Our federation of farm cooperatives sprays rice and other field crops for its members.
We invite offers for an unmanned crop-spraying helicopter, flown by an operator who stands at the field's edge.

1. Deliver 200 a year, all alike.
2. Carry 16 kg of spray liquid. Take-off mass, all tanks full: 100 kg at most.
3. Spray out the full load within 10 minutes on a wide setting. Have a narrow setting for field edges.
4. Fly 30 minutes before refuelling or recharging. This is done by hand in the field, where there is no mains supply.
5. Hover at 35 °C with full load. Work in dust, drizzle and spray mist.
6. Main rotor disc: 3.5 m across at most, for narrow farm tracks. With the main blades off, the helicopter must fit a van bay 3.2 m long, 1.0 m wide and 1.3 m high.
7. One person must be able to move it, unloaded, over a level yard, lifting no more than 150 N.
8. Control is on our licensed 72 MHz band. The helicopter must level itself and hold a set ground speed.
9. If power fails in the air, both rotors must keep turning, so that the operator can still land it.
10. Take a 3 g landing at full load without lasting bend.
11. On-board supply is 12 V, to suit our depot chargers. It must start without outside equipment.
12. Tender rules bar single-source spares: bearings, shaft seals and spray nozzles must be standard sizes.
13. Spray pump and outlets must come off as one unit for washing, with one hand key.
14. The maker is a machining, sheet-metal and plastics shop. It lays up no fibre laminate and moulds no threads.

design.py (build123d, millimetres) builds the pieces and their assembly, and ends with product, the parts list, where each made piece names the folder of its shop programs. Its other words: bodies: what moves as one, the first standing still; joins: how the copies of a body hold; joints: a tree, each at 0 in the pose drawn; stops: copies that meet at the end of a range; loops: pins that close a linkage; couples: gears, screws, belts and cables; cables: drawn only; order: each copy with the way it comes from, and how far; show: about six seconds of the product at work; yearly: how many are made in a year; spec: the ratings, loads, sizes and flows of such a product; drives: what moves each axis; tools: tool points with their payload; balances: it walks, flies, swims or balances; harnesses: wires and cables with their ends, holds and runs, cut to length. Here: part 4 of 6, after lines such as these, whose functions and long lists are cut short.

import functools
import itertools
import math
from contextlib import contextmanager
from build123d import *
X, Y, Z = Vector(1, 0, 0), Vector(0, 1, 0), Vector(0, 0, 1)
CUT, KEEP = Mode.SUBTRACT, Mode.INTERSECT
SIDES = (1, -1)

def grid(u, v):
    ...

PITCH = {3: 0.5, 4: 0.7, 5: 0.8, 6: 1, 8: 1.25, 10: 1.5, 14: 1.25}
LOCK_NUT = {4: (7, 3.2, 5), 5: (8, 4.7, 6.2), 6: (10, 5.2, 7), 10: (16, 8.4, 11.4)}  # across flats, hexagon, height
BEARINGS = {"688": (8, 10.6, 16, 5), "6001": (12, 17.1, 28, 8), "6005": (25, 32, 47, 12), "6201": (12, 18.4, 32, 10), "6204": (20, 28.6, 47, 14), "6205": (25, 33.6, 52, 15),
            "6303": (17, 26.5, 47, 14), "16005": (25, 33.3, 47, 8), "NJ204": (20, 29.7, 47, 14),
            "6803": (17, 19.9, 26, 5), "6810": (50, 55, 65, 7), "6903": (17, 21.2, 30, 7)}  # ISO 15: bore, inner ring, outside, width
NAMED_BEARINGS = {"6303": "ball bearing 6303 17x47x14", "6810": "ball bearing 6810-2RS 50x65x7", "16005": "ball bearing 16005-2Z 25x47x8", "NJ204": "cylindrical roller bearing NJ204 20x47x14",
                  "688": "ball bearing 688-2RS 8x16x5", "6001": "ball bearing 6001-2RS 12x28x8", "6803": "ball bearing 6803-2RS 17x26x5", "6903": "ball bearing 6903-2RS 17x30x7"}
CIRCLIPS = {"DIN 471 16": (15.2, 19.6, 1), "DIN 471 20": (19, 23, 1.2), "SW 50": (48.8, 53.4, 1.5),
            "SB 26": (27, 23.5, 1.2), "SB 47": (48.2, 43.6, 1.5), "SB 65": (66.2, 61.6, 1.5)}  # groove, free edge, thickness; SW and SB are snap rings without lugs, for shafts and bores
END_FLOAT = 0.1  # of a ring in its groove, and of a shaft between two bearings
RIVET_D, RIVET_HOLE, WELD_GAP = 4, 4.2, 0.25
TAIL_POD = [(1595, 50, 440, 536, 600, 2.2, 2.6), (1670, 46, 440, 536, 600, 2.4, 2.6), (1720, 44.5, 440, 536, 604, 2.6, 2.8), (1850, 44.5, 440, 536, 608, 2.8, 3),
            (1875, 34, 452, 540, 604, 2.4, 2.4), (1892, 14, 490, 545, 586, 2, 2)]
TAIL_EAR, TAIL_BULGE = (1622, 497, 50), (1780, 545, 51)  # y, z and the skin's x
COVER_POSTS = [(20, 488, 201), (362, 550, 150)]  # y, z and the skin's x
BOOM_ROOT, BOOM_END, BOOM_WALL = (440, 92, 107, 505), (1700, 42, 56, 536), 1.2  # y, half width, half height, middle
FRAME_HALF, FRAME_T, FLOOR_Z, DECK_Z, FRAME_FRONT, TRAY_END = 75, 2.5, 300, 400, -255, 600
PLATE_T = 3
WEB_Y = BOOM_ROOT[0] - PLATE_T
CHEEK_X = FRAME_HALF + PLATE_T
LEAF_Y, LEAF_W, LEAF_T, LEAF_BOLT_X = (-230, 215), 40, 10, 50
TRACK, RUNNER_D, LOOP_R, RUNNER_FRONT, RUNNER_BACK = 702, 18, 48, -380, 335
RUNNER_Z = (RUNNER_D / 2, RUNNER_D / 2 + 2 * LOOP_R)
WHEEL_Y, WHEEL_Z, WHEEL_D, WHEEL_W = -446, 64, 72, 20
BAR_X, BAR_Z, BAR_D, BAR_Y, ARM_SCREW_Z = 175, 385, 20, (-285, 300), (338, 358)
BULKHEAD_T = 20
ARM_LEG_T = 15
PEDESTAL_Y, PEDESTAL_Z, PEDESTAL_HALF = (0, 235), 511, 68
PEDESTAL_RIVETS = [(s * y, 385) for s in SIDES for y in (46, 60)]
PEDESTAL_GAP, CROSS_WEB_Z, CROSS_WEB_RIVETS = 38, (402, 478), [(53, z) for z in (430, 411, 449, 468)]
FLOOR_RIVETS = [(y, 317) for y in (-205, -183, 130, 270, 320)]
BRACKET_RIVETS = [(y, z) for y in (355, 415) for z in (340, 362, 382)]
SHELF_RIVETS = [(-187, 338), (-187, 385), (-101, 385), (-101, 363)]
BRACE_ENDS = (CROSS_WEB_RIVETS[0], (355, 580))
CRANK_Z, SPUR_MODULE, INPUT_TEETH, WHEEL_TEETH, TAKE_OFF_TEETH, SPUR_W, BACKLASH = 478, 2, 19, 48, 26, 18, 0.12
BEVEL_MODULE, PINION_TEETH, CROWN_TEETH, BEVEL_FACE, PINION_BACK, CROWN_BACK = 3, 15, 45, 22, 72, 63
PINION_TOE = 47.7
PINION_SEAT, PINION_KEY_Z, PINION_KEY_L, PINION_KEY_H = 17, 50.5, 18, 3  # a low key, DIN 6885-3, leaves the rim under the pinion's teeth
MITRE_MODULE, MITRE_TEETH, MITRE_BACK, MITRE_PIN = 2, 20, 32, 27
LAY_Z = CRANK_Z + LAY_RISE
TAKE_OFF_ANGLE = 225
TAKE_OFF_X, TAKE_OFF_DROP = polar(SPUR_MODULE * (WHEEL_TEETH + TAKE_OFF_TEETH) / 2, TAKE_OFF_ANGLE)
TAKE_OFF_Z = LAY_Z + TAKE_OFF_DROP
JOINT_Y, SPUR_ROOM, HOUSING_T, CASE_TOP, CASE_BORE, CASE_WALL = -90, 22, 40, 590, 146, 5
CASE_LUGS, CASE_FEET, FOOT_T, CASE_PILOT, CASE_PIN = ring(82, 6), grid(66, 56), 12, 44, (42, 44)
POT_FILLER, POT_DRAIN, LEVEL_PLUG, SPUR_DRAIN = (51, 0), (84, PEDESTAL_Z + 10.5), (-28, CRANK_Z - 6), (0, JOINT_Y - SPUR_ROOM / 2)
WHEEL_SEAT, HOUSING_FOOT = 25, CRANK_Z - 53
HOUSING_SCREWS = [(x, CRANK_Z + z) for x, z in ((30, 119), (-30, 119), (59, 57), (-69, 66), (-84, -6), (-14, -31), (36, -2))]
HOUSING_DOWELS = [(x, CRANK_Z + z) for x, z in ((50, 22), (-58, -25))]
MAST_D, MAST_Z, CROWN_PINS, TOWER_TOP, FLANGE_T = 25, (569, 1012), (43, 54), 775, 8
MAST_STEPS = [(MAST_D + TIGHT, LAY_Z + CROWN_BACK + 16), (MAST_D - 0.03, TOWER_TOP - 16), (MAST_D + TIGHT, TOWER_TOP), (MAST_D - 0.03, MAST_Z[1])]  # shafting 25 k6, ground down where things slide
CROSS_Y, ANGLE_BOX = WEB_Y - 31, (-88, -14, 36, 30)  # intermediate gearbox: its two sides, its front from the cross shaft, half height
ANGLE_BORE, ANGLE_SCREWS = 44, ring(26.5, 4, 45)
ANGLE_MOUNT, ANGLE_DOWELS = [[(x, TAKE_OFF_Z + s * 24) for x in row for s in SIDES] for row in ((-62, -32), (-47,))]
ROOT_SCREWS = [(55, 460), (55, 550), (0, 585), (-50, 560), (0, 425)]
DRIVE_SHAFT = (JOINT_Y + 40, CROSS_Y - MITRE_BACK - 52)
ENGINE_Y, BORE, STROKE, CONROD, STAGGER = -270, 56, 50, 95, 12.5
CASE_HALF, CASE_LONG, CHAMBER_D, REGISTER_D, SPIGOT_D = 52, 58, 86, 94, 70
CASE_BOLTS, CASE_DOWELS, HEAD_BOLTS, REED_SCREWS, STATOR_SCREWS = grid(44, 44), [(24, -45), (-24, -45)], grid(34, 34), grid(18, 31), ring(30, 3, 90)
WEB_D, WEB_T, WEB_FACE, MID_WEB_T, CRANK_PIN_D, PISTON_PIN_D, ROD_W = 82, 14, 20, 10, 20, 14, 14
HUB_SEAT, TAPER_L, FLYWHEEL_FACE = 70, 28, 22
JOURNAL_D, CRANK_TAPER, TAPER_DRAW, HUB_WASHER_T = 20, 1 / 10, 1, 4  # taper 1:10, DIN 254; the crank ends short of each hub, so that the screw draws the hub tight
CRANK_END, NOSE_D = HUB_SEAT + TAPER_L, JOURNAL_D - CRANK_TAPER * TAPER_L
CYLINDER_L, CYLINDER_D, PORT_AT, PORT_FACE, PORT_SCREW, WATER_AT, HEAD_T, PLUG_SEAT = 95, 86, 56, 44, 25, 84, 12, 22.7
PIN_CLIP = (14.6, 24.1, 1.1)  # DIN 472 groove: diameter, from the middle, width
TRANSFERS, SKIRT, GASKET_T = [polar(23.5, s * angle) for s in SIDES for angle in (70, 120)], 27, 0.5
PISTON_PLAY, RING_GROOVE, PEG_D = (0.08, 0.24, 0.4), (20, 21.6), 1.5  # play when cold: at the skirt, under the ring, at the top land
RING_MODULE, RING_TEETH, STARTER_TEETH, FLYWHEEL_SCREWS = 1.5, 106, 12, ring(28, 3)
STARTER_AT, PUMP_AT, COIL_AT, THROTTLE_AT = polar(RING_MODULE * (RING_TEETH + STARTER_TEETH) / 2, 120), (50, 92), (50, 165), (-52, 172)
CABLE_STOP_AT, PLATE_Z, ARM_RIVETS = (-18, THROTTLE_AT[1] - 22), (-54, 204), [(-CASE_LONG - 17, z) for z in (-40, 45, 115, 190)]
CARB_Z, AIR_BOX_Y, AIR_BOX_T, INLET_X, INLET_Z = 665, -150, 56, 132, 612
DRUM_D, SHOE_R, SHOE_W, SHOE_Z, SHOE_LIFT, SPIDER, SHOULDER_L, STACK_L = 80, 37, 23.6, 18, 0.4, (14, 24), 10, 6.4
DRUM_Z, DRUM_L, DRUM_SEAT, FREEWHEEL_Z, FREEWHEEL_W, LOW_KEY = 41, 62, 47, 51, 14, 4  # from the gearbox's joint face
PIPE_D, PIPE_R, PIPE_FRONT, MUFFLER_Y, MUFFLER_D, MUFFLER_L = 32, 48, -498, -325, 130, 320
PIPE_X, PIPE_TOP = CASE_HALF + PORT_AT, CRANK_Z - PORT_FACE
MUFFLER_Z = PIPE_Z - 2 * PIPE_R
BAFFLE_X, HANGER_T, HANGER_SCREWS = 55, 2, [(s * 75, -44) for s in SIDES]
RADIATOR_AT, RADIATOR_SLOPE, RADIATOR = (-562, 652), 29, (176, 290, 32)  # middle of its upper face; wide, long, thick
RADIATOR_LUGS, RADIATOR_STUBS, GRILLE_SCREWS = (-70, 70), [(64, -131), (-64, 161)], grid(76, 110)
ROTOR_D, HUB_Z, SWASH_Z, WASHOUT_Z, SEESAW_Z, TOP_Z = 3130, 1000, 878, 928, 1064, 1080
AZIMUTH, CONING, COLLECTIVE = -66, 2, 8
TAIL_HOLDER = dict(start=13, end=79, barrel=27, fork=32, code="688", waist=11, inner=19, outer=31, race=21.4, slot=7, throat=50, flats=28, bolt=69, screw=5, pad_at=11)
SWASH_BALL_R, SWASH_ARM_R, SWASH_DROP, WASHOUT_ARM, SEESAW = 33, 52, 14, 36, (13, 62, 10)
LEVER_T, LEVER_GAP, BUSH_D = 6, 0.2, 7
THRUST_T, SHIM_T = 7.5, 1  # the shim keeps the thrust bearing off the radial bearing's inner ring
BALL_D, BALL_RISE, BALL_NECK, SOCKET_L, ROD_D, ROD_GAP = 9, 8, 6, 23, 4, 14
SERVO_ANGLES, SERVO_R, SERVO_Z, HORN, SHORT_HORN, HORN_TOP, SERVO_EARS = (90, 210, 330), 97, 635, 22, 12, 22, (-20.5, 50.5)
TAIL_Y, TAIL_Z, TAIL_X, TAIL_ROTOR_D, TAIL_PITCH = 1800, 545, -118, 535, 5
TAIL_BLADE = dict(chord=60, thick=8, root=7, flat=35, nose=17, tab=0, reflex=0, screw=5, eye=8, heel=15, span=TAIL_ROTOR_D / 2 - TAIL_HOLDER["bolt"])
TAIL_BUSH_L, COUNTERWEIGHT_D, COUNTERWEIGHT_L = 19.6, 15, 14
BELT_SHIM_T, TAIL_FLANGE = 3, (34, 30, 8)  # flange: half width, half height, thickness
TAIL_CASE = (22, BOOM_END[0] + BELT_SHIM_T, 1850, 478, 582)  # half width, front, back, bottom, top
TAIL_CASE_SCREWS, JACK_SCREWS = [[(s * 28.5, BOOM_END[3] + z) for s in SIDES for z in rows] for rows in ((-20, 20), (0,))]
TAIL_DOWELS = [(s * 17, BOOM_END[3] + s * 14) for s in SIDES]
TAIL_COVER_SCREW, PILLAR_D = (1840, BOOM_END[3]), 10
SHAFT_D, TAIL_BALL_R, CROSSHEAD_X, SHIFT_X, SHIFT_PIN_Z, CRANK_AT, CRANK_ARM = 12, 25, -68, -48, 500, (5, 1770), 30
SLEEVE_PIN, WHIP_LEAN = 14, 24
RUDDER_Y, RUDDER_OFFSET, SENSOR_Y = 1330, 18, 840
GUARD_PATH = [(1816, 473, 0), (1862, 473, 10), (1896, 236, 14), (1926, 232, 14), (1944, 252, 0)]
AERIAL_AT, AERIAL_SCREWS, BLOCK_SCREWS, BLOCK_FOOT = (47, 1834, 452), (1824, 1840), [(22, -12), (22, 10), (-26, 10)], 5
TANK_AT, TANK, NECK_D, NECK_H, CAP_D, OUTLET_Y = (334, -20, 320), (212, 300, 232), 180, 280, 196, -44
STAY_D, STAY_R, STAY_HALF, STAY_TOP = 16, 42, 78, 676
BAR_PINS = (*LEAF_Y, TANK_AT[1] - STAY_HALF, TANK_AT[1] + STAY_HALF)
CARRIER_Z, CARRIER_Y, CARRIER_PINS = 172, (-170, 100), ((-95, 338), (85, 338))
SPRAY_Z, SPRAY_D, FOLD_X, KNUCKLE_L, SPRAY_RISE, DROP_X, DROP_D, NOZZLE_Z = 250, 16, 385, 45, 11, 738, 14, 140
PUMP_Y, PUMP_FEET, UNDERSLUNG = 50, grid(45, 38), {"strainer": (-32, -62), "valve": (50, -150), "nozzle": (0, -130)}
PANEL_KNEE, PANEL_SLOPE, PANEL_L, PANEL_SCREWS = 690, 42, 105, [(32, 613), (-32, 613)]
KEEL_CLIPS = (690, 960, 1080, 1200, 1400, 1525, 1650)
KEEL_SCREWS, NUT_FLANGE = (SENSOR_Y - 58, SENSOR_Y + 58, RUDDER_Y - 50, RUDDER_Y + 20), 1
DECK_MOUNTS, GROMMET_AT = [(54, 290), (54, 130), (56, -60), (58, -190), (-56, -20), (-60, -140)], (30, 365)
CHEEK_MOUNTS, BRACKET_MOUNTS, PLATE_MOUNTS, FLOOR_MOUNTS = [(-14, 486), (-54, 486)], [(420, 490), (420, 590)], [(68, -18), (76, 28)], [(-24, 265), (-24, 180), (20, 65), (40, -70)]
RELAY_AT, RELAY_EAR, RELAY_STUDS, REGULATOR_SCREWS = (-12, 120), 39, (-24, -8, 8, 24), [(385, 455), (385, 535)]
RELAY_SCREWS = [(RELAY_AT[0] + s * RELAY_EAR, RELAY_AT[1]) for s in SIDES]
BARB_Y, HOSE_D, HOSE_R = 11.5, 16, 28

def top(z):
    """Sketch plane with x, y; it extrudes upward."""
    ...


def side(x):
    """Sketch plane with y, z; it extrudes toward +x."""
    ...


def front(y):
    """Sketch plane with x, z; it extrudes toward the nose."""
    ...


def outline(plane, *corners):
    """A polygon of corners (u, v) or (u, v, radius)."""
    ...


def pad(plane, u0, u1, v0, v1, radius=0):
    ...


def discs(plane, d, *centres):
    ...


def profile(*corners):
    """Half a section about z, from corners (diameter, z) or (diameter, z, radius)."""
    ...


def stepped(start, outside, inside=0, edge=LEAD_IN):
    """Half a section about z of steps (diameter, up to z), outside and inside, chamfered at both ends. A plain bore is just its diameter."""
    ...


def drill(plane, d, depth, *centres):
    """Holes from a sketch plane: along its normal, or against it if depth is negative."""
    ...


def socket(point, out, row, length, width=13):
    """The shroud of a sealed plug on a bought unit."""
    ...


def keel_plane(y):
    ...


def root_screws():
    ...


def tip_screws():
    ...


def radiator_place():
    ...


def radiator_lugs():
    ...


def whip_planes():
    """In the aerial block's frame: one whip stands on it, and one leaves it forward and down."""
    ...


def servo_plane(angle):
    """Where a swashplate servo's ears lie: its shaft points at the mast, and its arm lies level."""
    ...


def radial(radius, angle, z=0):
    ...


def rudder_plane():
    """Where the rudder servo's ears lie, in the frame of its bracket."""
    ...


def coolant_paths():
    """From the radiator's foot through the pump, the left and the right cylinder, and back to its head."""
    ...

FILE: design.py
def make_spray_pump():
    with BuildPart() as pump:
        extrude(pad(top(0), -54, 54, -46, 46, 6), 10)
        extrude(pad(top(0), 0, 60, -34, 34, 8), 66)
        extrude(discs(side(-66), 56, (0, 36)), 70)
        extrude(discs(front(38), 18, (16, 30), (44, 30)), 76)  # suction and pressure galleries, with a port at each end
        drill(front(-38), 10, -9, (44, 30))
        socket((-40, 28, 36), Y, X, 17)
        drill(top(0), 5, 9, *PUMP_FEET)
    return pump.part


def make_underslung(high, *steps):
    """Strainer, valve or centre nozzle, hanging along +z from a block that holds its ports."""
    with BuildPart() as unit:
        extrude(pad(top(0), -20, 20, -16, 16, 5), high)
        revolve(stepped(10, list(steps)), Axis.Z)
        drill(top(0), 5, 9, (14, 0), (-14, 0))
    return unit.part


def make_side_nozzle():
    with BuildPart() as nozzle:
        revolve(stepped(-58, [(9, -52), (24, -38), (18, 0), (DROP_D - 3.3, 16)]), Axis.Z)
        extrude(discs(side(-32), 28, (0, -20)), 16)
        extrude(discs(side(-18), 14, (0, -20)), 16)
        extrude(pad(top(-8), -24, 0, -6, 6, 4), 8)
    return nozzle.part


def make_whip():
    with BuildPart() as whip:
        revolve(profile((0, -11), (6, -11), (6, 0), (16, 0), (16, 34), (8, 46), (5, 46), (5, 545), (0, 545)), Axis.Z)
    return whip.part


def make_hose_clip():
    with BuildPart() as clip:
        extrude(outline(side(-6), (-9, -9, 8), (9, -9, 8), (9, 19, 2), (-9, 19, 2)), 12)
        drill(side(-6), 14, 12)
        drill(front(9), 8, 18, (0, 13))
    return clip.part


def make_tie_mount(sheet):
    with BuildPart() as mount:
        extrude(pad(top(0), -7, 7, -5, 5, 2), 6)
        extrude(pad(front(5), -3, 3, 2, 4), 10, mode=CUT)
        revolve(profile((0, 0), (0, -sheet - 3), (4, -sheet - 3), (5.8, -sheet - 0.15), (4.8, -sheet - 0.15), (4.8, 0)), Axis.Z)
    return mount.part


# ---------------------------------------------------------------- fitting: each copy's place, body, joins and step in the order
PLACES, BODIES, JOINS, JOINTS, LOOPS, STEPS, STANDARD, RODS, MOUNTS = {}, {"frame": []}, [], [], [], [[]], {}, {}, {}
HERE = Location()


def at(point, way=Z, across=None):
    return Plane(point, x_dir=across, z_dir=way).location


def spots(plane, *centres, within=HERE, flip=False):
    return [within * plane.location * Pos(*c) * Rot(180 * flip, 0, 0) for c in centres or [(0, 0)]]


def axis_of(place):
    return place.z_axis.direction


def listed(vector):
    return [round(v, 5) + 0 for v in vector]


def copy_of(piece, place, body):
    PLACES.setdefault(piece, []).append(place)
    BODIES.setdefault(body, []).append(f"{piece}-{len(PLACES[piece])}")
    return BODIES[body][-1]


def put(piece, *places, way=1, travel=40, body="frame", join=None, **words):
    """Fits copies. They come from `way`: a direction, or 1 or -1 along their own z."""
    names, last = [], None
    for place in places or [HERE]:
        names.append(copy_of(piece, place, body))
        come = listed(way if isinstance(way, Vector) else axis_of(place) * way)
        if come == last:
            STEPS[-1][-1]["put"].append(names[-1])
        else:
            STEPS[-1].append({"put": [names[-1]], **(words or {"from": come, "travel": travel})})
        last = come
        for other in join[:-1] if join else ():
            JOINS.append([names[-1], other, join[-1]])
    return names[0] if len(names) == 1 else names


@contextmanager
def group(name, way=Z, travel=60, **words):
    """What is fitted inside is built aside, and then goes in as one."""
    STEPS.append([])
    yield
    steps = STEPS.pop()
    STEPS[-1] += [{"group": name, "steps": steps}, {"put": ["@" + name], **(words or {"from": listed(way), "travel": travel})}]


def unit(fixed, moving, way, travel=60):
    """The two parts of a bought unit, each (piece, place, body), in one step."""
    names = [copy_of(*fixed), copy_of(*moving)]
    STEPS[-1].append({"put": names, "from": listed(way), "travel": travel})
    return names


def standard(piece, bought, places, **words):
    STANDARD[piece] = {"bought": bought}
    return put(piece, *places, **words)


def screws(kind, size, length, places, **words):
    """Each goes in with thread lock, unless it has a lock nut; where it passes polycarbonate or ASA, which thread lock cracks, it has a nylon patch."""
    norm = {"Cap": "ISO4762", "Button": "ISO7380", "Set": "ISO4026", "Hexagon": "ISO4017", "Sunk": "ISO10642"}[kind]
    return standard(f"{kind} screw M{size}x{length}", f"{norm} M{size}x{length}", places, **{"travel": length + 2, **words})


def nuts(size, places, **words):
    return standard(f"Lock nut M{size}", f"ISO10511 M{size}", places, travel=2 * size, **words)


def fitted_bolts(size, grip, places, body):
    """Bolts whose plain shank passes both shear planes, each with its lock nut."""
    length = grip + math.ceil(LOCK_NUT[size][2]) + 2
    piece = f"Fitted bolt M{size}x{length}"
    STANDARD[piece] = {"bought": f"close-tolerance socket bolt M{size}x{length}, 12.9, plain shank {grip - 2}", "material": "steel", "finish": "blackened steel",
                       "threads": [{"male": True, "d": size, "pitch": PITCH[size], "from": [0, 0, 2 - grip], "to": [0, 0, -length]}]}
    put(piece, *places, travel=length + 2, body=body)
    nuts(size, [place * at((0, 0, -grip), -Z) for place in places], body=body)


def circlip(kind, place, host, body, way=1, travel=10):
    piece, (_, _, t) = f"Circlip {kind}", CIRCLIPS[kind]
    STANDARD[piece] = {"bought": f"circlip {kind}x{t}", "material": "spring steel", "finish": "blackened steel", "flexible": True}
    put(piece, place, way=way, travel=travel, body=body, join=(host, "snap"))


def dowels(d, length, places, into, body="frame", way=1):
    return standard(f"Dowel {d}x{length}", f"ISO2338 {d}x{length}", places, travel=length + 8, join=(into, "press"), body=body, way=way)


def spring_pins(d, length, places, into, body="frame"):
    piece = f"Spring pin {d}x{length}"
    STANDARD[piece] = {"bought": f"slotted spring pin ISO 8752 {d}x{length}", "material": "spring steel", "finish": "blackened steel"}
    put(piece, *places, travel=length + 8, join=(into, "press"), body=body)


def clinch_nuts(size, sheet, places):
    standard(f"Clinch nut M{size}", f"CLINCH M{size}", places, travel=10, join=(sheet, "press"))


def key(shaft, place, d, width, z0, length, body, high=0):
    piece = f"Key {width}x{length}"
    STANDARD[piece] = {"bought": f"parallel key DIN 6885 A {width}x{high or width}x{length}", "material": "steel C45", "finish": "steel"}
    put(piece, place * at((d / 2 - 0.6 * (high or width), 0, z0), X, Z), travel=8, body=body, join=(shaft, "press"))


def rivets(grip, x, *centres):
    standard(f"Rivet {RIVET_D}x{grip:g}", f"RIVET {RIVET_D}x{grip:g}", spots(side(x), *centres, flip=x < 0), travel=14)


def bearing(code, place, outer, inner, way=1, travel=40):
    """A rolling bearing, sealed unless it runs in oil; outer and inner: the ring's body, and the copy that it is pressed into or onto."""
    rings = [f"Bearing {code} {which} ring" for which in ("outer", "inner")]
    name = NAMED_BEARINGS.get(code)
    STANDARD.update({r: {"bought": name, "finish": "steel", "material": "bearing steel 100Cr6"} if name else {"bought": f"BEARING {code}"} for r in rings})
    names = unit((rings[0], place, outer[0]), (rings[1], place, inner[0]), axis_of(place) * way, travel)
    JOINS.extend([name, host, "press"] for name, (_, host) in zip(names, (outer, inner)) if host)  # a ring that turns against its load sits tight; the other is a push fit


def joint(name, on, place, kind="hinge", **words):
    """A joint along the z of a place; it moves the body of its name."""
    JOINTS.append({"name": name, "type": kind, "on": on, "moves": name, "at": listed(place.position), "axis": listed(axis_of(place)), **words})


def pivot(place, on):
    """A lever's bush and screw; the place is on the face that the bush stands on."""
    put("Pivot bush", place, travel=12, body=on)
    screws("Button", 4, 14, [place * Pos(0, 0, LEVER_T + 2 * LEVER_GAP + 1)], body=on)


def ball(place, body):
    """Where a rod end's ball will stand on a face, and the body that it is screwed to."""
    return place * Pos(0, 0, BALL_RISE), body


def rod_end(name, end, toward):
    eye = socket_on(end[0], toward)
    unit(("Rod end", eye, name), ("Rod end ball", *end), -axis_of(eye), 14)


def screw_ball(centre, body):
    screws("Button", 4, 20, [centre * Pos(0, 0, BALL_NECK)], body=body)


def socket_on(stud, toward):
    along = (toward - stud.position).normalized()
    return at(stud.position, along, axis_of(stud) - along * axis_of(stud).dot(along))


def push_rod(piece, name, first, second, carries=False, both=True, way=1):
    """A threaded rod with a rod end on each thread; a screw through each ball holds it."""
    (a, on), (b, to) = first, second
    span, start = (b.position - a.position).length, socket_on(a, b.position)
    length = RODS.setdefault(piece, round(span) - 2 * ROD_GAP)
    ways = axis_of(a) + axis_of(b)
    with group(name, (ways if ways.length > 0.5 else axis_of(start).cross(axis_of(a))).normalized() * way, 12):
        put(piece, start * Pos(0, 0, (span - length) / 2), body=name)
        rod_end(name, first, b.position)
        rod_end(name, second, a.position)
    screw_ball(*first)
    if both:
        screw_ball(*second)
    joint(name, on, start, "ball")
    if carries:
        joint(to, name, b, "ball")
    else:
        LOOPS.append({"type": "ball", "between": [name, to], "at": listed(b.position), "axis": listed(axis_of(b))})


def mounts(name, host, places):
    """Push-in mounts for cable ties; the bundle runs along each place's y."""
    for k, place in enumerate(places, 1):
        MOUNTS[f"{name} {k}"] = put("Tie mount", place * Rot(0, 0, 90), travel=10, join=(host, "snap"))


def servo(name, place, turn=0, from_front=False, horn=HORN):
    arm = place * Rot(0, 0, turn)
    unit(("Servo case", place, "frame"), ("Servo arm", arm, name), axis_of(place) * (1 if from_front else -1), 50 if from_front else 28)
    ears = [(x, 0) for x in SERVO_EARS]
    screws("Button", 4, 12, spots(top(0 if from_front else -3), *ears, within=place, flip=not from_front))
    nuts(4, spots(top(-3 - PLATE_T if from_front else PLATE_T), *ears, within=place, flip=from_front))
    others_centred = {"after": {other: 0 for other in SWASH_SERVOS if other != name}} if name in SWASH_SERVOS else {}
    joint(name, "frame", arm * Pos(0, 0, 7), range=SERVO_RANGES[name], **others_centred)
    return arm * Pos(horn, 0, HORN_TOP)


HANDS = {1: "left", -1: "right"}
SWASH_SERVOS = ("rear servo", "right servo", "left servo")
SERVO_RANGES = {**dict.fromkeys(SWASH_SERVOS, [-35, 35]), "rudder servo": [-25, 25], "throttle servo": [-29, 29]}
SERVO_AMPS = dict.fromkeys(SERVO_RANGES, 2)  # at rated torque
ENGINE, HEAD = Pos(0, ENGINE_Y, CRANK_Z), Rot(0, 0, AZIMUTH)
SWASH_BALLS = [ball(radial(SWASH_ARM_R, angle, SWASH_Z - SWASH_DROP).location, "swash ring") for angle in SERVO_ANGLES]


def fit_frame():
    frame = put("Frame channel")
    for s in SIDES:
        clinch_nuts(5, frame, spots(side(s * (FRAME_HALF - FRAME_T)), CARRIER_PINS[1], flip=s > 0))
    clinch_nuts(4, frame, spots(top(DECK_Z - FRAME_T), *RELAY_SCREWS, flip=True))
    mounts("deck", frame, spots(top(DECK_Z), *DECK_MOUNTS))
    put("Deck grommet", Pos(*GROMMET_AT, DECK_Z), travel=12, join=(frame, "press"))
    put("Starter relay", Pos(*RELAY_AT, DECK_Z))
    screws("Button", 4, 8, spots(top(DECK_Z + 3), *RELAY_SCREWS))
    with group("gearbox pedestal"):
        clinch_nuts(6, put("Pedestal"), spots(top(PEDESTAL_Z - PLATE_T), *CASE_FEET, flip=True))
        put("Cross web", HERE, Rot(0, 0, 180), way=-1, travel=110)
        for s in SIDES:
            rivets(2 * PLATE_T, s * CHEEK_X, *CROSS_WEB_RIVETS[1:], *[(-y, z) for y, z in CROSS_WEB_RIVETS])
    put("Pedestal", Pos(0, PEDESTAL_Y[1], 0), travel=60)
    for s, hand in HANDS.items():
        mounts(f"{hand} cheek", "Pedestal-1", spots(side(s * CHEEK_X), *CHEEK_MOUNTS[:1 + (s > 0)], flip=s < 0))
    put("Battery shelf", way=X)
    rivets(FRAME_T + PLATE_T, CHEEK_X, *SHELF_RIVETS)
    for s in SIDES:
        rivets(FRAME_T + PLATE_T, s * CHEEK_X, *[(middle + y, z) for middle in PEDESTAL_Y for y, z in PEDESTAL_RIVETS])
    put("Frame bulkhead", *[Pos(0, y, 0) for y in LEAF_Y], way=-1, travel=100)
    for s in SIDES:
        put("Bar arm", *[Pos(0, y, 0) * Rot(0, 0, 90 - 90 * s) for y in LEAF_Y], way=X * s)
        screws("Cap", 6, 30, spots(side(s * (FRAME_HALF + ARM_LEG_T)), *[(y, z) for y in LEAF_Y for z in ARM_SCREW_Z], flip=s < 0))
        fit_cover_post("Front cover post", s, *COVER_POSTS[0])
    put("Hose clip", Pos(-110, *COVER_POSTS[0][:2]), way=-X, travel=110, join=("Front cover post-2", "clamp"))
    mounts("floor", put("Frame floor", way=-1), spots(top(FLOOR_Z), *FLOOR_MOUNTS, flip=True))
    for s in SIDES:
        rivets(2 * FRAME_T, s * FRAME_HALF, *FLOOR_RIVETS)
        brackets = [Pos(s * BAR_X, TANK_AT[1] + e * STAY_HALF, BAR_Z) * Rot(0, 0, 90 - 90 * s) for e in SIDES]
        put("Stay bracket", *brackets, way=X * s)
        bar = put("Tank bar", at((s * BAR_X, BAR_Y[0], BAR_Z), Y, Z), travel=600)
        put("Bar plug", *[at((s * BAR_X, y, BAR_Z), Y * y) for y in BAR_Y], travel=14, join=(bar, "press"))
        spring_pins(5, 32, [Pos(s * BAR_X, y, BAR_Z - 16) for y in BAR_PINS], bar)
    put("Engine buffer", *[Pos(s * 32, LEAF_Y[0], DECK_Z) for s in SIDES], travel=16)

def fit_landing_gear():
    put("Leaf", *[Pos(0, y, 0) for y in LEAF_Y], way=-1)
    screws("Cap", 8, 30, spots(top(FLOOR_Z - LEAF_T), *[(s * LEAF_BOLT_X, y) for s in SIDES for y in LEAF_Y], flip=True))
    for s, hand in HANDS.items():
        x, wheel = s * TRACK / 2, f"{hand} wheel"
        with group(f"{hand} runner", X * s):
            runner = put("Runner", Pos(x, 0, 0))
            put("Wheel lug", Pos(x - s * (RUNNER_D / 2 + 3) - 3, 0, 0), way=X * -s, join=(runner, "weld"))  # TIG
        axle = at((x - s * RUNNER_D / 2, WHEEL_Y, WHEEL_Z), X * s)
        with group(wheel, X * s):
            rim = put("Wheel", axle * Pos(0, 0, 0.5), body=wheel)
            put("Wheel bush", axle * Pos(0, 0, 3), body=wheel, join=(rim, "press"))
        put("Wheel axle", axle)
        joint(wheel, "frame", axle * Pos(0, 0, 8))
        put("Runner saddle", *[at((x, y, z), Y, X * s) for y in LEAF_Y for z in RUNNER_Z], way=X * s)
        screws("Button", 6, 30, [at((x + s * 14, y, z), X * s) for y in LEAF_Y for z in RUNNER_Z])


def fit_gearbox():
    lay, face = at((0, 0, LAY_Z), -Y, -Z), -JOINT_Y
    drive, take_off = at((0, JOINT_Y, CRANK_Z), -Y, -Z), at((TAKE_OFF_X, JOINT_Y, TAKE_OFF_Z), -Y, X) * Rot(0, 0, TAKE_OFF_ANGLE + 180 / TAKE_OFF_TEETH)
    with group("main gearbox", path=[[0, 0, 4], [0, -20, 0], [0, 0, 200]]):  # liquid gasket on its joint faces
        case, push_fit = put("Gear case"), ("frame", None)  # the ball bearings are pressed onto their shafts on the bench, and slide into case and housing up to a shoulder
        dowels(6, 20, spots(front(JOINT_Y + 10), *HOUSING_DOWELS), case)
        dowels(6, 20, [at((*CASE_PIN, PEDESTAL_Z + 17), -Z)], case)
        put("Screw plug", at((0, *POT_DRAIN), Y), at((LEVEL_PLUG[0], JOINT_Y + 16, LEVEL_PLUG[1]), Y), travel=10)
        bearing("NJ204", lay * Pos(0, 0, face - 14), ("frame", case), ("layshaft", "Layshaft-1"))
        with group("layshaft", -Y, 90):
            shaft = put("Layshaft", lay, body="layshaft")
            key(shaft, lay, PINION_SEAT, 5, PINION_KEY_Z, PINION_KEY_L, "layshaft", PINION_KEY_H)
            key(shaft, lay, WHEEL_SEAT, 6, face + 3, SPUR_W, "layshaft")
            put("Spur wheel", lay * Pos(0, 0, face + 2), body="layshaft", join=(shaft, "press"))
            bearing("6303", lay * Pos(0, 0, face + SPUR_ROOM), push_fit, ("layshaft", shaft))
        put("Bevel pinion", lay, body="layshaft", join=(shaft, "press"), path=[[0, 40, 0], [0, 0, 100]])
        put("Pinion washer", lay * Pos(0, 0, PINION_TOE - 2), way=-1, travel=10, body="layshaft")
        screws("Cap", 5, 12, spots(top(PINION_TOE - 2), within=lay, flip=True), body="layshaft")
        with group("input shaft", -Y, 70):
            shaft = put("Input shaft", drive, body="input shaft")
            bearing("6201", drive * Pos(0, 0, -10), push_fit, ("input shaft", shaft), -1)
            bearing("6005", drive * Pos(0, 0, SPUR_ROOM), push_fit, ("input shaft", shaft), travel=60)
            key(shaft, drive, 20, 6, FREEWHEEL_Z + FREEWHEEL_W - 16.5, 16, "input shaft", LOW_KEY)
        with group("take-off shaft", -Y, 80):
            shaft = put("Take-off shaft", take_off, body="tail drive shaft")
            for z, way in ((-8, -1), (SPUR_ROOM, 1)):
                bearing("6001", take_off * Pos(0, 0, z), push_fit, ("tail drive shaft", shaft), way)
        put("Take-off seal", take_off * Pos(0, 0, -16), way=-1, travel=32, join=(case, "press"))
        housing = put("Clutch housing", way=-Y, travel=80)
        screws("Cap", 5, 50, spots(front(JOINT_Y - HOUSING_T), *HOUSING_SCREWS))
        put("Screw plug", at((*SPUR_DRAIN, HOUSING_FOOT), -Z), travel=10)
        put("Input seal", drive * Pos(0, 0, HOUSING_T - 5), travel=100, join=(housing, "press"))
        clip = FREEWHEEL_Z + FREEWHEEL_W
        with group("clutch drum", -Y, 100):
            drum = put("Clutch drum", drive, body="input shaft")
            bearing("16005", drive * Pos(0, 0, DRUM_Z + 2), ("input shaft", drum), ("input shaft", None), travel=70)
            with group("freewheel", -Y):
                freewheel = put("Freewheel", drive * Pos(0, 0, FREEWHEEL_Z), body="input shaft", join=(drum, "press"))
                key(freewheel, drive, DRUM_SEAT, 3, FREEWHEEL_Z + 1, FREEWHEEL_W - 2, "input shaft")
            circlip("SB 47", drive * Pos(0, 0, clip), drum, "input shaft", travel=45)
        circlip("DIN 471 20", drive * Pos(0, 0, clip), "Input shaft-1", "input shaft", travel=65)
    screws("Cap", 6, 20, spots(top(PEDESTAL_Z + FOOT_T), *CASE_FEET))
    with group("mast", travel=80):
        mast = put("Mast", HEAD, body="main rotor")
        bearing("6205", Pos(0, 0, LAY_Z + CROWN_BACK), ("frame", "Mast tower-1"), ("main rotor", mast), -1, 60)
        wheel = put("Crown wheel", HEAD * Pos(0, 0, LAY_Z), way=-1, travel=60, body="main rotor")
        spring_pins(8, 40, [HEAD * at(Z * (LAY_Z + z) - way * 20, way) for z, way in zip(CROWN_PINS, (X, Y))], wheel, "main rotor")
        tower = put("Mast tower", travel=440)
        bearing("6205", Pos(0, 0, TOWER_TOP - 15), ("frame", tower), ("main rotor", mast), travel=270)
        put("Mast collar", Pos(0, 0, TOWER_TOP), travel=250, body="main rotor")
        screws("Set", 6, 8, [at((MAST_STEPS[-1][0] / 2 + 8, 0, TOWER_TOP + 8), X)], body="main rotor")
    put("Oil plug", Pos(*POT_FILLER, CASE_TOP + FLANGE_T), travel=12)
    with group("servo deck", travel=430):  # built on the bench, where a driver reaches the screws in the servos' arms
        put("Servo deck")
        for name, angle, end in zip(SWASH_SERVOS, SERVO_ANGLES, SWASH_BALLS):
            push_rod("Servo rod", f"{name} link", ball(servo(name, servo_plane(angle).location), name), end, carries=name == SWASH_SERVOS[0], both=False)
    screws("Cap", 6, 25, spots(top(CASE_TOP + FLANGE_T + PLATE_T), *CASE_LUGS))
    joint("main rotor", "frame", at((0, 0, TOWER_TOP - 8), -Z))
    joint("layshaft", "frame", lay * Pos(0, 0, face - 7))
    joint("input shaft", "frame", drive * Pos(0, 0, -5))
    joint("tail drive shaft", "frame", take_off * Pos(0, 0, -4))


def fit_engine():
    halves = {s: ENGINE * at((0, s * WEB_FACE, 0), Y * s, X * s) for s in SIDES}
    plate = ENGINE * front(-CASE_LONG).location
    with group("engine", -Y, 80):  # liquid gasket between the case halves, and under cylinders and reed case
        web = put("Centre web", ENGINE * at((0, -MID_WEB_T / 2, 0), Y, X), body="crankshaft")
        for k, (s, hand) in enumerate(HANDS.items(), 1):
            rod, piston, half = f"{hand} connecting rod", f"{hand} piston", halves[s]
            big = ENGINE * at((s * STROKE / 2, s * STAGGER, 0), Y * s, X * s)
            small = big * Pos(CONROD, 0, 0)
            pin = put("Crank pin", big * Pos(0, 0, -STAGGER - MID_WEB_T / 2), body="crankshaft", join=(web, "press"))
            put("Big-end bearing", big, body=rod)
            put("Connecting rod", big, body=rod)
            put("Small-end bearing", small, body=rod)
            crank = put("Crank half", half, body="crankshaft", join=(pin, "press"))
            joint(rod, "crankshaft", big)
            joint(piston, "frame", small * at((0, 0, 0), X), "slide")
            LOOPS.append({"between": [rod, piston], "at": listed(small.position), "axis": [0, 1, 0]})
        for k, (s, half) in enumerate(halves.items(), 1):
            with group(f"crankcase half {k}", Y * s, 120):
                case = put("Crankcase half", ENGINE * Rot(0, 0, 90 - 90 * s))
                bearing("6204", half * Pos(0, 0, WEB_T + 1), ("frame", case), ("crankshaft", f"Crank half-{k}"), -1, 60)
                put("Crank seal", half * Pos(0, 0, 32), join=(case, "press"))
                if s > 0:
                    dowels(6, 20, spots(front(10), *CASE_DOWELS, within=ENGINE), case)
            key(f"Crank half-{k}", half, NOSE_D, 5, HUB_SEAT - WEB_FACE + 5, 20, "crankshaft")
        for s, hand in HANDS.items():
            foot, piston = ENGINE * at((s * CASE_HALF, s * STAGGER, 0), X * s, -Z), f"{hand} piston"
            pin = foot * Pos(0, 0, STROKE / 2 + CONROD - CASE_HALF)
            body = put("Piston", pin, body=piston)
            put("Piston pin", pin * at((0, 0, 0), Y), travel=60, body=piston, join=(body, "press"))
            put("Piston pin clip", *[pin * at((0, e * PIN_CLIP[1], 0), Y * e) for e in SIDES], travel=10, body=piston, join=(body, "snap"))
            spring_pins(PEG_D, 6, [pin * at((7.5 - BORE / 2, 0, sum(RING_GROOVE) / 2), -X)], body, piston)
            put("Piston ring", pin * Pos(0, 0, RING_GROOVE[0] + 0.05), travel=10, body=piston)
            cylinder = put("Cylinder", foot, travel=110)
            put("Hose barb", *[foot * at((-PORT_FACE, e * BARB_Y, WATER_AT), -X) for e in SIDES], travel=10, join=(cylinder, "press"))
            put("Head gasket", foot * Pos(0, 0, CYLINDER_L))
            head = foot * Pos(0, 0, CYLINDER_L + GASKET_T)
            put("Cylinder head", head)
            screws("Cap", 8, 120, spots(top(HEAD_T), *HEAD_BOLTS, within=head))
            put("Spark plug", head * Pos(0, 0, PLUG_SEAT), travel=16)
        put("Reed case", ENGINE * Pos(0, 0, CASE_HALF))
        screws("Cap", 5, 12, spots(top(CASE_HALF + 6), *REED_SCREWS, within=ENGINE))
        hub = halves[1] * Pos(0, 0, HUB_SEAT - WEB_FACE)
        put("Clutch spider", hub, body="crankshaft")
        for turn in (0, 180):
            place = hub * Rot(0, 0, turn) * Pos(0, 0, SHOE_Z)
            shoe, guide = put("Clutch shoe", place, body="crankshaft"), place * at((0, SPIDER[1], 0), Y)
            put("Clutch lining", place, way=axis_of(guide), travel=10, body="crankshaft", join=(shoe, "glue"))
            put("Disc spring stack", guide * Pos(0, 0, SHOULDER_L - STACK_L), body="crankshaft")
            put("Shoulder screw", guide, body="crankshaft")
        put("Flywheel washer", halves[1] * Pos(0, 0, CRANK_END - WEB_FACE), body="crankshaft")
        screws("Cap", 8, 16, [halves[1] * Pos(0, 0, CRANK_END - WEB_FACE + HUB_WASHER_T)], body="crankshaft")
    with group("engine plate", -Y, 70):
        mounts("engine plate", put("Engine plate", ENGINE), spots(top(0), *PLATE_MOUNTS, within=plate, flip=True))
        clinch_nuts(6, "Engine plate-1", spots(top(0), *HANGER_SCREWS, within=plate, flip=True))
        put("Cable stop", plate * Pos(*CABLE_STOP_AT, PLATE_T))
        screws("Button", 5, 10, spots(top(0), CABLE_STOP_AT, within=plate, flip=True))
        for s in SIDES:
            put("Radiator arm", ENGINE * Pos(s * (RADIATOR[0] + PLATE_T) / 2 - PLATE_T / 2, 0, 0), way=X * s)
            rivets(2 * PLATE_T, s * (RADIATOR[0] / 2 + PLATE_T), *[(ENGINE_Y + y, CRANK_Z + z) for y, z in ARM_RIVETS])
    screws("Cap", 6, 130, spots(top(PLATE_T), *CASE_BOLTS, within=plate))
    servo("throttle servo", plate * Pos(*THROTTLE_AT) * Rot(0, 0, -90))
    for piece, (x, z), back in (("Starter", STARTER_AT, 36), ("Water pump", PUMP_AT, 4), ("Ignition unit", COIL_AT, 4)):
        put(piece, plate * Pos(x, z), path=[[0, back, 0], [math.copysign(140, x), 0, 90]])
        screws("Cap", 5, 12, spots(top(PLATE_T), (x - 19, z), (x + 19, z), within=plate))
    put("Generator stator", plate * Pos(0, 0, PLATE_T), travel=60)
    screws("Cap", 4, 20, spots(top(PLATE_T + 11), *STATOR_SCREWS, within=plate))
    hub = halves[-1] * Pos(0, 0, HUB_SEAT - WEB_FACE)
    put("Generator rotor", hub, travel=60, body="crankshaft")
    put("Starter gear", hub * Pos(0, 0, FLYWHEEL_FACE), body="crankshaft")
    screws("Cap", 6, 12, spots(top(FLYWHEEL_FACE + 6), *FLYWHEEL_SCREWS, within=hub), body="crankshaft")
    put("Flywheel washer", halves[-1] * Pos(0, 0, CRANK_END - WEB_FACE), body="crankshaft")
    screws("Cap", 8, 16, [halves[-1] * Pos(0, 0, CRANK_END - WEB_FACE + HUB_WASHER_T)], body="crankshaft")
    joint("crankshaft", "frame", halves[-1] * Pos(0, 0, 22))
    carb = Pos(0, ENGINE_Y + 25, CARB_Z)
    with group("intake", path=[[0, 12, 0], [0, 0, 200]]):
        body, _ = unit(("Carburettor", carb, "frame"), ("Throttle", carb * Pos(0, 28, 0), "throttle"), Z)
        with group("air cleaner", Y, 20):
            box = put("Air cleaner", Pos(0, AIR_BOX_Y, 0))
            put("Intake grommet", at((0, AIR_BOX_Y - AIR_BOX_T / 2, CARB_Z), -Y), join=(box, body, "press"))
            for s in SIDES:
                mouth = at((s * INLET_X, AIR_BOX_Y, INLET_Z), X * s)
                put("Air filter", mouth * Pos(0, 0, 3), join=(put("Air inlet", mouth, join=(box, "snap")), "press"))
    JOINS.append([body, "Reed case-1", "press"])  # the reed case's own rubber socket and band clamp hold the spigot
    joint("throttle", "frame", carb * Pos(0, 28, 24))


def fit_exhaust_and_radiator():
    muffler, flanges = Pos(0, MUFFLER_Y, MUFFLER_Z), {s: Pos(s * PIPE_X, ENGINE_Y + s * STAGGER, PIPE_TOP - GASKET_T - 5) for s in SIDES}
    with group("exhaust", path=[[0, 0, -30], [0, -300, 0]]):  # TIG welded in a jig
        shell = put("Muffler shell", muffler)
        put("Tail pipe", muffler, way=-1, travel=60, join=(shell, "weld"))
        put("Muffler hanger", join=(shell, "weld"))
        for s, hand in HANDS.items():
            put("Muffler baffle", muffler * at((s * BAFFLE_X, 0, 0), X * s), travel=120, join=(shell, "weld"))
            put("Muffler end", muffler * at((s * (MUFFLER_L / 2 + 22), 0, 0), X * -s), way=-1, join=(shell, "weld"))
            pipe = put(f"{hand.title()} exhaust pipe", Pos(s * PIPE_X, 0, 0), way=-Y, join=(shell, "weld"))
            put("Exhaust flange", flanges[s], join=(pipe, "weld"))
            put("Exhaust gasket", flanges[s] * Pos(0, 0, 5))
    for s, e in grid(1, PORT_SCREW):
        screws("Hexagon", 6, 16, spots(top(0), (0, e), within=flanges[s], flip=True))
    screws("Cap", 6, 12, spots(front(-CASE_LONG - PLATE_T - HANGER_T), *HANGER_SCREWS, within=ENGINE))
    put("Radiator", radiator_place(), travel=80)
    for s in SIDES:
        screws("Button", 5, 10, spots(side(s * (RADIATOR[0] / 2 + PLATE_T)), *radiator_lugs(), flip=s < 0))
    stubs = (("Radiator-1", "Water pump-1"), ("Water pump-1", "Hose barb-2"), ("Hose barb-1", "Hose barb-4"), ("Hose barb-3", "Radiator-1"))
    for (name, path), ends in zip(coolant_paths().items(), stubs):
        hose = put(name, join=(*ends, "press"), in_place="threaded")
        clamps = [at(path[k], Vector(path[beside]) - path[k]) * Pos(0, 0, 2) for k, beside in ((0, 1), (-1, -2))]
        put("Hose clamp", *clamps, join=(hose, "clamp"), in_place="opened")
    put("Radiator grille", radiator_place())
    screws("Button", 5, 10, spots(top(3), *GRILLE_SCREWS, within=radiator_place()))


def fit_intermediate_gearbox():
    meet = Pos(TAKE_OFF_X, CROSS_Y, TAKE_OFF_Z)
    quill, cross = meet * at((0, 0, 0), -Y, -X), meet * at((0, 0, 0), -X, -Y)
    turned, drive = cross * Rot(0, 0, 180 / MITRE_TEETH), "tail drive shaft"
    with group("intermediate gearbox", -Y, 110):
        case = put("Intermediate case", meet)
        bearing("6001", cross * Pos(0, 0, TAKE_OFF_X - ANGLE_BOX[1] + 2), ("frame", case), ("cross shaft", "Cross shaft-1"), travel=80)
        with group("cross shaft", -X, 120):
            put("Cross shaft", turned, body="cross shaft")
            gear = put("Mitre gear", turned, body="cross shaft")
            spring_pins(4, 24, [turned * at((-12, 0, MITRE_PIN), X)], gear, "cross shaft")
        bearing("6001", cross * Pos(0, 0, MITRE_BACK), ("frame", "Bearing cap-1"), ("cross shaft", "Cross shaft-1"))
        put("Bearing cap", cross)
        screws("Cap", 4, 12, spots(top(TAKE_OFF_X - ANGLE_BOX[0] + 5), *ANGLE_SCREWS, within=cross))
        with group("input quill", -Y):
            shaft = put("Quill shaft", quill, body=drive)
            bearing("6001", quill * Pos(0, 0, MITRE_BACK + 20), ("frame", "Input quill-1"), (drive, shaft), -1, 50)
            sleeve = put("Input quill", quill, way=-1, travel=50)
            bearing("6001", quill * Pos(0, 0, MITRE_BACK), ("frame", sleeve), (drive, shaft), -1)
            gear = put("Mitre gear", quill, way=-1, body=drive)
            spring_pins(4, 24, [quill * at((-12, 0, MITRE_PIN), X)], gear, drive)
        screws("Cap", 4, 12, spots(top(ANGLE_BOX[2] + 5), *ANGLE_SCREWS, within=quill))
        pulley = put("Pulley", turned * Pos(0, 0, TAKE_OFF_X), way=-1, body="cross shaft")
        spring_pins(4, 40, [turned * at((-20, 0, TAKE_OFF_X), X)], pulley, "cross shaft")
        dowels(5, 12, spots(front(WEB_Y - 9.2), *ANGLE_DOWELS, flip=True), case)
        put("Screw plug", meet * Pos(0, 0, ANGLE_BOX[3]), travel=12)  # for the grease
    joint("cross shaft", "frame", cross * Pos(0, 0, MITRE_BACK + 4))


def fit_tail_drive():
    drive = "tail drive shaft"
    put("Shaft coupling", at((TAKE_OFF_X, DRIVE_SHAFT[0] - 2, TAKE_OFF_Z), Y), body=drive, join=("Take-off shaft-1", "Drive shaft-1", "clamp"))
    put("Drive shaft", at((TAKE_OFF_X, DRIVE_SHAFT[0], TAKE_OFF_Z), Y), travel=20, body=drive)
    put("Shaft coupling", at((TAKE_OFF_X, DRIVE_SHAFT[1] + 2, TAKE_OFF_Z), Y), body=drive, join=("Quill shaft-1", "Drive shaft-1", "clamp"))
    with group("boom bracket", Y, 110):
        bracket = put("Boom bracket")
        clinch_nuts(6, bracket, spots(side(FRAME_HALF), *REGULATOR_SCREWS, flip=True))
        clinch_nuts(4, bracket, spots(front(BOOM_ROOT[0]), *PANEL_SCREWS, flip=True))
        mounts("bracket", bracket, spots(side(FRAME_HALF), *BRACKET_MOUNTS, flip=True))
        put("Root bulkhead", way=Y)
        screws("Cap", 6, 20, spots(front(WEB_Y), *ROOT_SCREWS))
        fit_intermediate_gearbox()
        screws("Cap", 5, 30, spots(front(BOOM_ROOT[0] + BULKHEAD_T), *ANGLE_MOUNT, flip=True))
    for s in SIDES:
        rivets(FRAME_T + PLATE_T, s * CHEEK_X, *BRACKET_RIVETS)
        put("Brace", Pos(s * (CHEEK_X + PLATE_T / 2) - PLATE_T / 2, 0, 0), way=X * s)
        for sheets, place in zip((3, 2), BRACE_ENDS):
            rivets(sheets * PLATE_T, s * (CHEEK_X + PLATE_T), place)
        fit_cover_post("Rear cover post", s, *COVER_POSTS[1])
    with group("tail boom", Y):
        boom = put("Tail boom")
        bulkhead = put("Tail bulkhead", way=-Y, travel=BOOM_END[0] - BOOM_ROOT[0])
        screws("Button", 5, 10, [p.location for p in tip_screws()])
        dowels(5, 30, spots(front(BOOM_END[0] - 14), *TAIL_DOWELS, flip=True), bulkhead)
        for k, y in enumerate(KEEL_CLIPS, 1):
            MOUNTS[f"keel {k}"] = put("Keel tie mount", keel_plane(y).location, travel=10, join=(boom, "snap"))
        put("Rivet nut", *[keel_plane(y).location for y in KEEL_SCREWS], travel=14, join=(boom, "crimp"))
    screws("Button", 5, 12, [p.location for p in root_screws()])
    put("Tail case", way=Y)
    screws("Cap", 5, 30, spots(front(TAIL_CASE[1] + TAIL_FLANGE[2]), *TAIL_CASE_SCREWS, flip=True))


def fit_holder(piece, name, on, spindle, host, sizes, pitch, shim, thrust, washer, screw):
    """A blade holder on its two radial bearings and its thrust bearing."""
    code = sizes["code"]
    place, width = spindle * Rot(0, 0, -pitch), BEARINGS[code][3]
    with group(name, axis_of(place), 80):
        holder = put(piece, place, body=name)
        bearing(code, place * Pos(0, 0, sizes["inner"] - width), (name, holder), (on, host), -1)
        bearing(code, place * Pos(0, 0, sizes["outer"]), (name, holder), (on, host), travel=100)
    put(shim, place * Pos(0, 0, sizes["outer"] + width), travel=100, body=name)
    z = sizes["outer"] + width + SHIM_T
    for part, thick in ((thrust, THRUST_T), washer):
        put(part, place * Pos(0, 0, z), travel=100, body=on)
        z += thick
    screws("Cap", sizes["screw"], screw, [place * Pos(0, 0, z)], body=on)
    joint(name, on, place * Pos(0, 0, sizes["outer"] + width / 2))
    return place


def bolt_blade(place, name, sizes, weight=0):
    grip = sizes["flats"] + 2 * weight
    fitted_bolts(sizes["screw"], grip, [place * at((grip / 2, 0, sizes["bolt"]), X)], name)


def fit_tail_rotor():
    half, low, rotor, case = TAIL_CASE[0], TAIL_CASE[3], "tail rotor", "Tail case-1"
    shaft, hub = at((0, TAIL_Y, TAIL_Z), -X, Z), at((TAIL_X, TAIL_Y, TAIL_Z), X, Z)
    pulley = put("Pulley", shaft, way=Z, travel=80, body=rotor)
    put("Tail belt", in_place="threaded")
    with group("tail shaft", -X):  # its outer bearing is pressed on first, and slides into the case
        spindle = put("Tail shaft", shaft, body=rotor)
        bearing("6001", shaft * Pos(0, 0, half - 8), ("frame", None), (rotor, spindle), -1, 50)
    bearing("6001", shaft * Pos(0, 0, -half), ("frame", case), (rotor, spindle), -1)
    spring_pins(4, 40, [shaft * at((-20, 0, 0), X)], pulley, rotor)
    put("Tail washer", shaft * Pos(0, 0, -half - END_FLOAT - 1.2), way=-1, body=rotor)
    screws("Cap", 5, 12, spots(top(-half - END_FLOAT - 1.2), within=shaft, flip=True), body=rotor)
    screws("Set", 5, 12, spots(front(BOOM_END[0] + 12), *JACK_SCREWS, flip=True))
    for s in SIDES:
        put("Belt shim", Pos(0, 0, BOOM_END[3]) * Rot(0, 90 - 90 * s, 0) * Pos(0, 0, -BOOM_END[3]), way=X * s)
    dowels(5, 50, [at((-12, TAIL_Y, SHIFT_PIN_Z), -X)], case)
    with group("tail pitch slider", -X, 100):
        sleeve = put("Pitch sleeve", shaft * Pos(0, 0, -CROSSHEAD_X), body="pitch sleeve")
        crosshead = hub * Pos(0, 0, CROSSHEAD_X - TAIL_X)
        with group("shift ring", -X):
            shifter = put("Shift ring", Pos(SHIFT_X, TAIL_Y, TAIL_Z), body="shift ring")
            bearing("6803", at((SHIFT_X - 2.5, TAIL_Y, TAIL_Z), X), ("shift ring", shifter), ("pitch sleeve", sleeve))
            circlip("SB 26", at((SHIFT_X + 2.5, TAIL_Y, TAIL_Z), X), shifter, "shift ring")
        put("Crosshead", crosshead, way=-1, travel=50, body="pitch sleeve", join=(sleeve, "press"))
        circlip("DIN 471 16", shaft * Pos(0, 0, 4 - CROSSHEAD_X), sleeve, "pitch sleeve", travel=25)
        balls = [ball(crosshead * at((s * TAIL_BALL_R, -s * TAIL_HOLDER["pad_at"], 0), Y * -s), "pitch sleeve") for s in SIDES]
        foot = ball(at((SHIFT_X, TAIL_Y, low - LEVER_GAP - LEVER_T), -Z), "shift ring")
    spring_pins(3, 16, [shaft * at((0, -8, SLEEVE_PIN - CROSSHEAD_X), Y)], "Tail shaft-1", rotor)
    centre = put("Tail hub", hub * at((0, 0, 0), X, Z), way=-X, body=rotor)
    spring_pins(4, 24, [hub * at((0, -12, 0), Y)], centre, rotor)
    joint(rotor, "frame", shaft * Pos(0, 0, half - 4))
    joint("pitch sleeve", rotor, shaft * Pos(0, 0, -CROSSHEAD_X), "slide")
    joint("shift ring", "frame", at((SHIFT_X, TAIL_Y, SHIFT_PIN_Z), -X), "slide")
    LOOPS.append({"between": ["shift ring", "pitch sleeve"], "at": [SHIFT_X, TAIL_Y, TAIL_Z], "axis": [1, 0, 0]})
    for k, first in enumerate(balls):
        name = f"tail blade {k + 1} pitch"
        place = fit_holder("Tail holder", name, rotor, hub * Rot(0, 0, 180 * k) * at((0, 0, 0), X, Z), centre, TAIL_HOLDER, TAIL_PITCH,
                           "Tail thrust shim", "Tail thrust bearing", ("Tail spindle washer", 3), 12)
        push_rod("Tail pitch rod", f"tail pitch link {k + 1}", first, ball(place * at((0, TAIL_HOLDER["pad_at"], TAIL_BALL_R), Y), name))
        eye = place * at((0, 0, TAIL_HOLDER["bolt"]), X, Z)
        with group(f"{name} blade", axis_of(place)):
            blade = put("Tail blade", eye * Pos(0, 0, -TAIL_BLADE["root"] / 2), body=name)
            put("Tail blade bush", eye, body=name, join=(blade, "glue"))
        put("Tail counterweight", *[eye * at((0, 0, s * TAIL_HOLDER["flats"] / 2), Z * s) for s in SIDES], travel=10, body=name)
        bolt_blade(place * Rot(0, 0, 180), name, TAIL_HOLDER, COUNTERWEIGHT_L)  # from outboard, where it has room
    crank = at((*CRANK_AT, low), -Z, Y)
    put("Bell crank", crank * Pos(0, 0, LEVER_GAP), body="bell crank")
    pivot(crank, "frame")
    joint("bell crank", "frame", crank * Pos(0, 0, 3))
    push, pull = [ball(crank * Pos(x, y, LEVER_GAP + LEVER_T), "bell crank") for x, y in ((CRANK_ARM, 0), (0, CRANK_ARM))]
    push_rod("Shift rod", "shift link", push, foot)
    bracket = keel_plane(RUDDER_Y).location * Pos(0, RUDDER_OFFSET, NUT_FLANGE)
    put("Rudder bracket", bracket)
    screws("Button", 4, 12, [keel_plane(y).offset(NUT_FLANGE + PLATE_T).location for y in KEEL_SCREWS[2:]])
    horn = servo("rudder servo", bracket * rudder_plane().offset(PLATE_T + 3).location, -90, from_front=True, horn=SHORT_HORN)
    push_rod("Rudder rod", "rudder link", ball(horn, "rudder servo"), pull)
    with group("aerial bracket", -Z):
        clinch_nuts(4, put("Aerial bracket"), spots(side(-PLATE_T), *BLOCK_SCREWS, within=Pos(*AERIAL_AT), flip=True))
    guard, (bend, tip) = put("Stone guard", way=-1), [Vector(0, y, z) for y, z, _ in GUARD_PATH[1:3]]
    screws("Cap", 5, 20, spots(top(GUARD_PATH[0][1] - 2), *[(0, y) for y in AERIAL_SCREWS], flip=True))
    put("Guard grip", at(bend, tip - bend, X) * Pos(0, 0, 45), join=(guard, "press"), along=guard)
    for s, hand in HANDS.items():
        put("Tail cover spacer", at((s * half, *TAIL_COVER_SCREW), X * s))
        put(f"{hand.title()} tail cover", path=[[7 * s, 0, 0], [0, 0, 160]])
    put("Cover pillar", at((0, *TAIL_EAR[:2]), X), travel=110)
    for s in SIDES:
        ear = at((s * TAIL_EAR[2], *TAIL_EAR[:2]), X * s)
        put("Tail washer", ear)
        screws("Button", 5, 12, [ear * Pos(0, 0, 1.2)])
        screws("Button", 5, 30, [at((s * TAIL_POD[2][1], *TAIL_COVER_SCREW), X * s)])
    block = Pos(*AERIAL_AT)
    put("Aerial block", block, way=X)
    standard("Washer M4", "ISO7089 M4", spots(side(BLOCK_FOOT), *BLOCK_SCREWS, within=block))
    screws("Cap", 4, 12, spots(side(BLOCK_FOOT + 0.8), *BLOCK_SCREWS, within=block))
    put("Whip aerial", *[block * p.location for p in whip_planes()], travel=14)
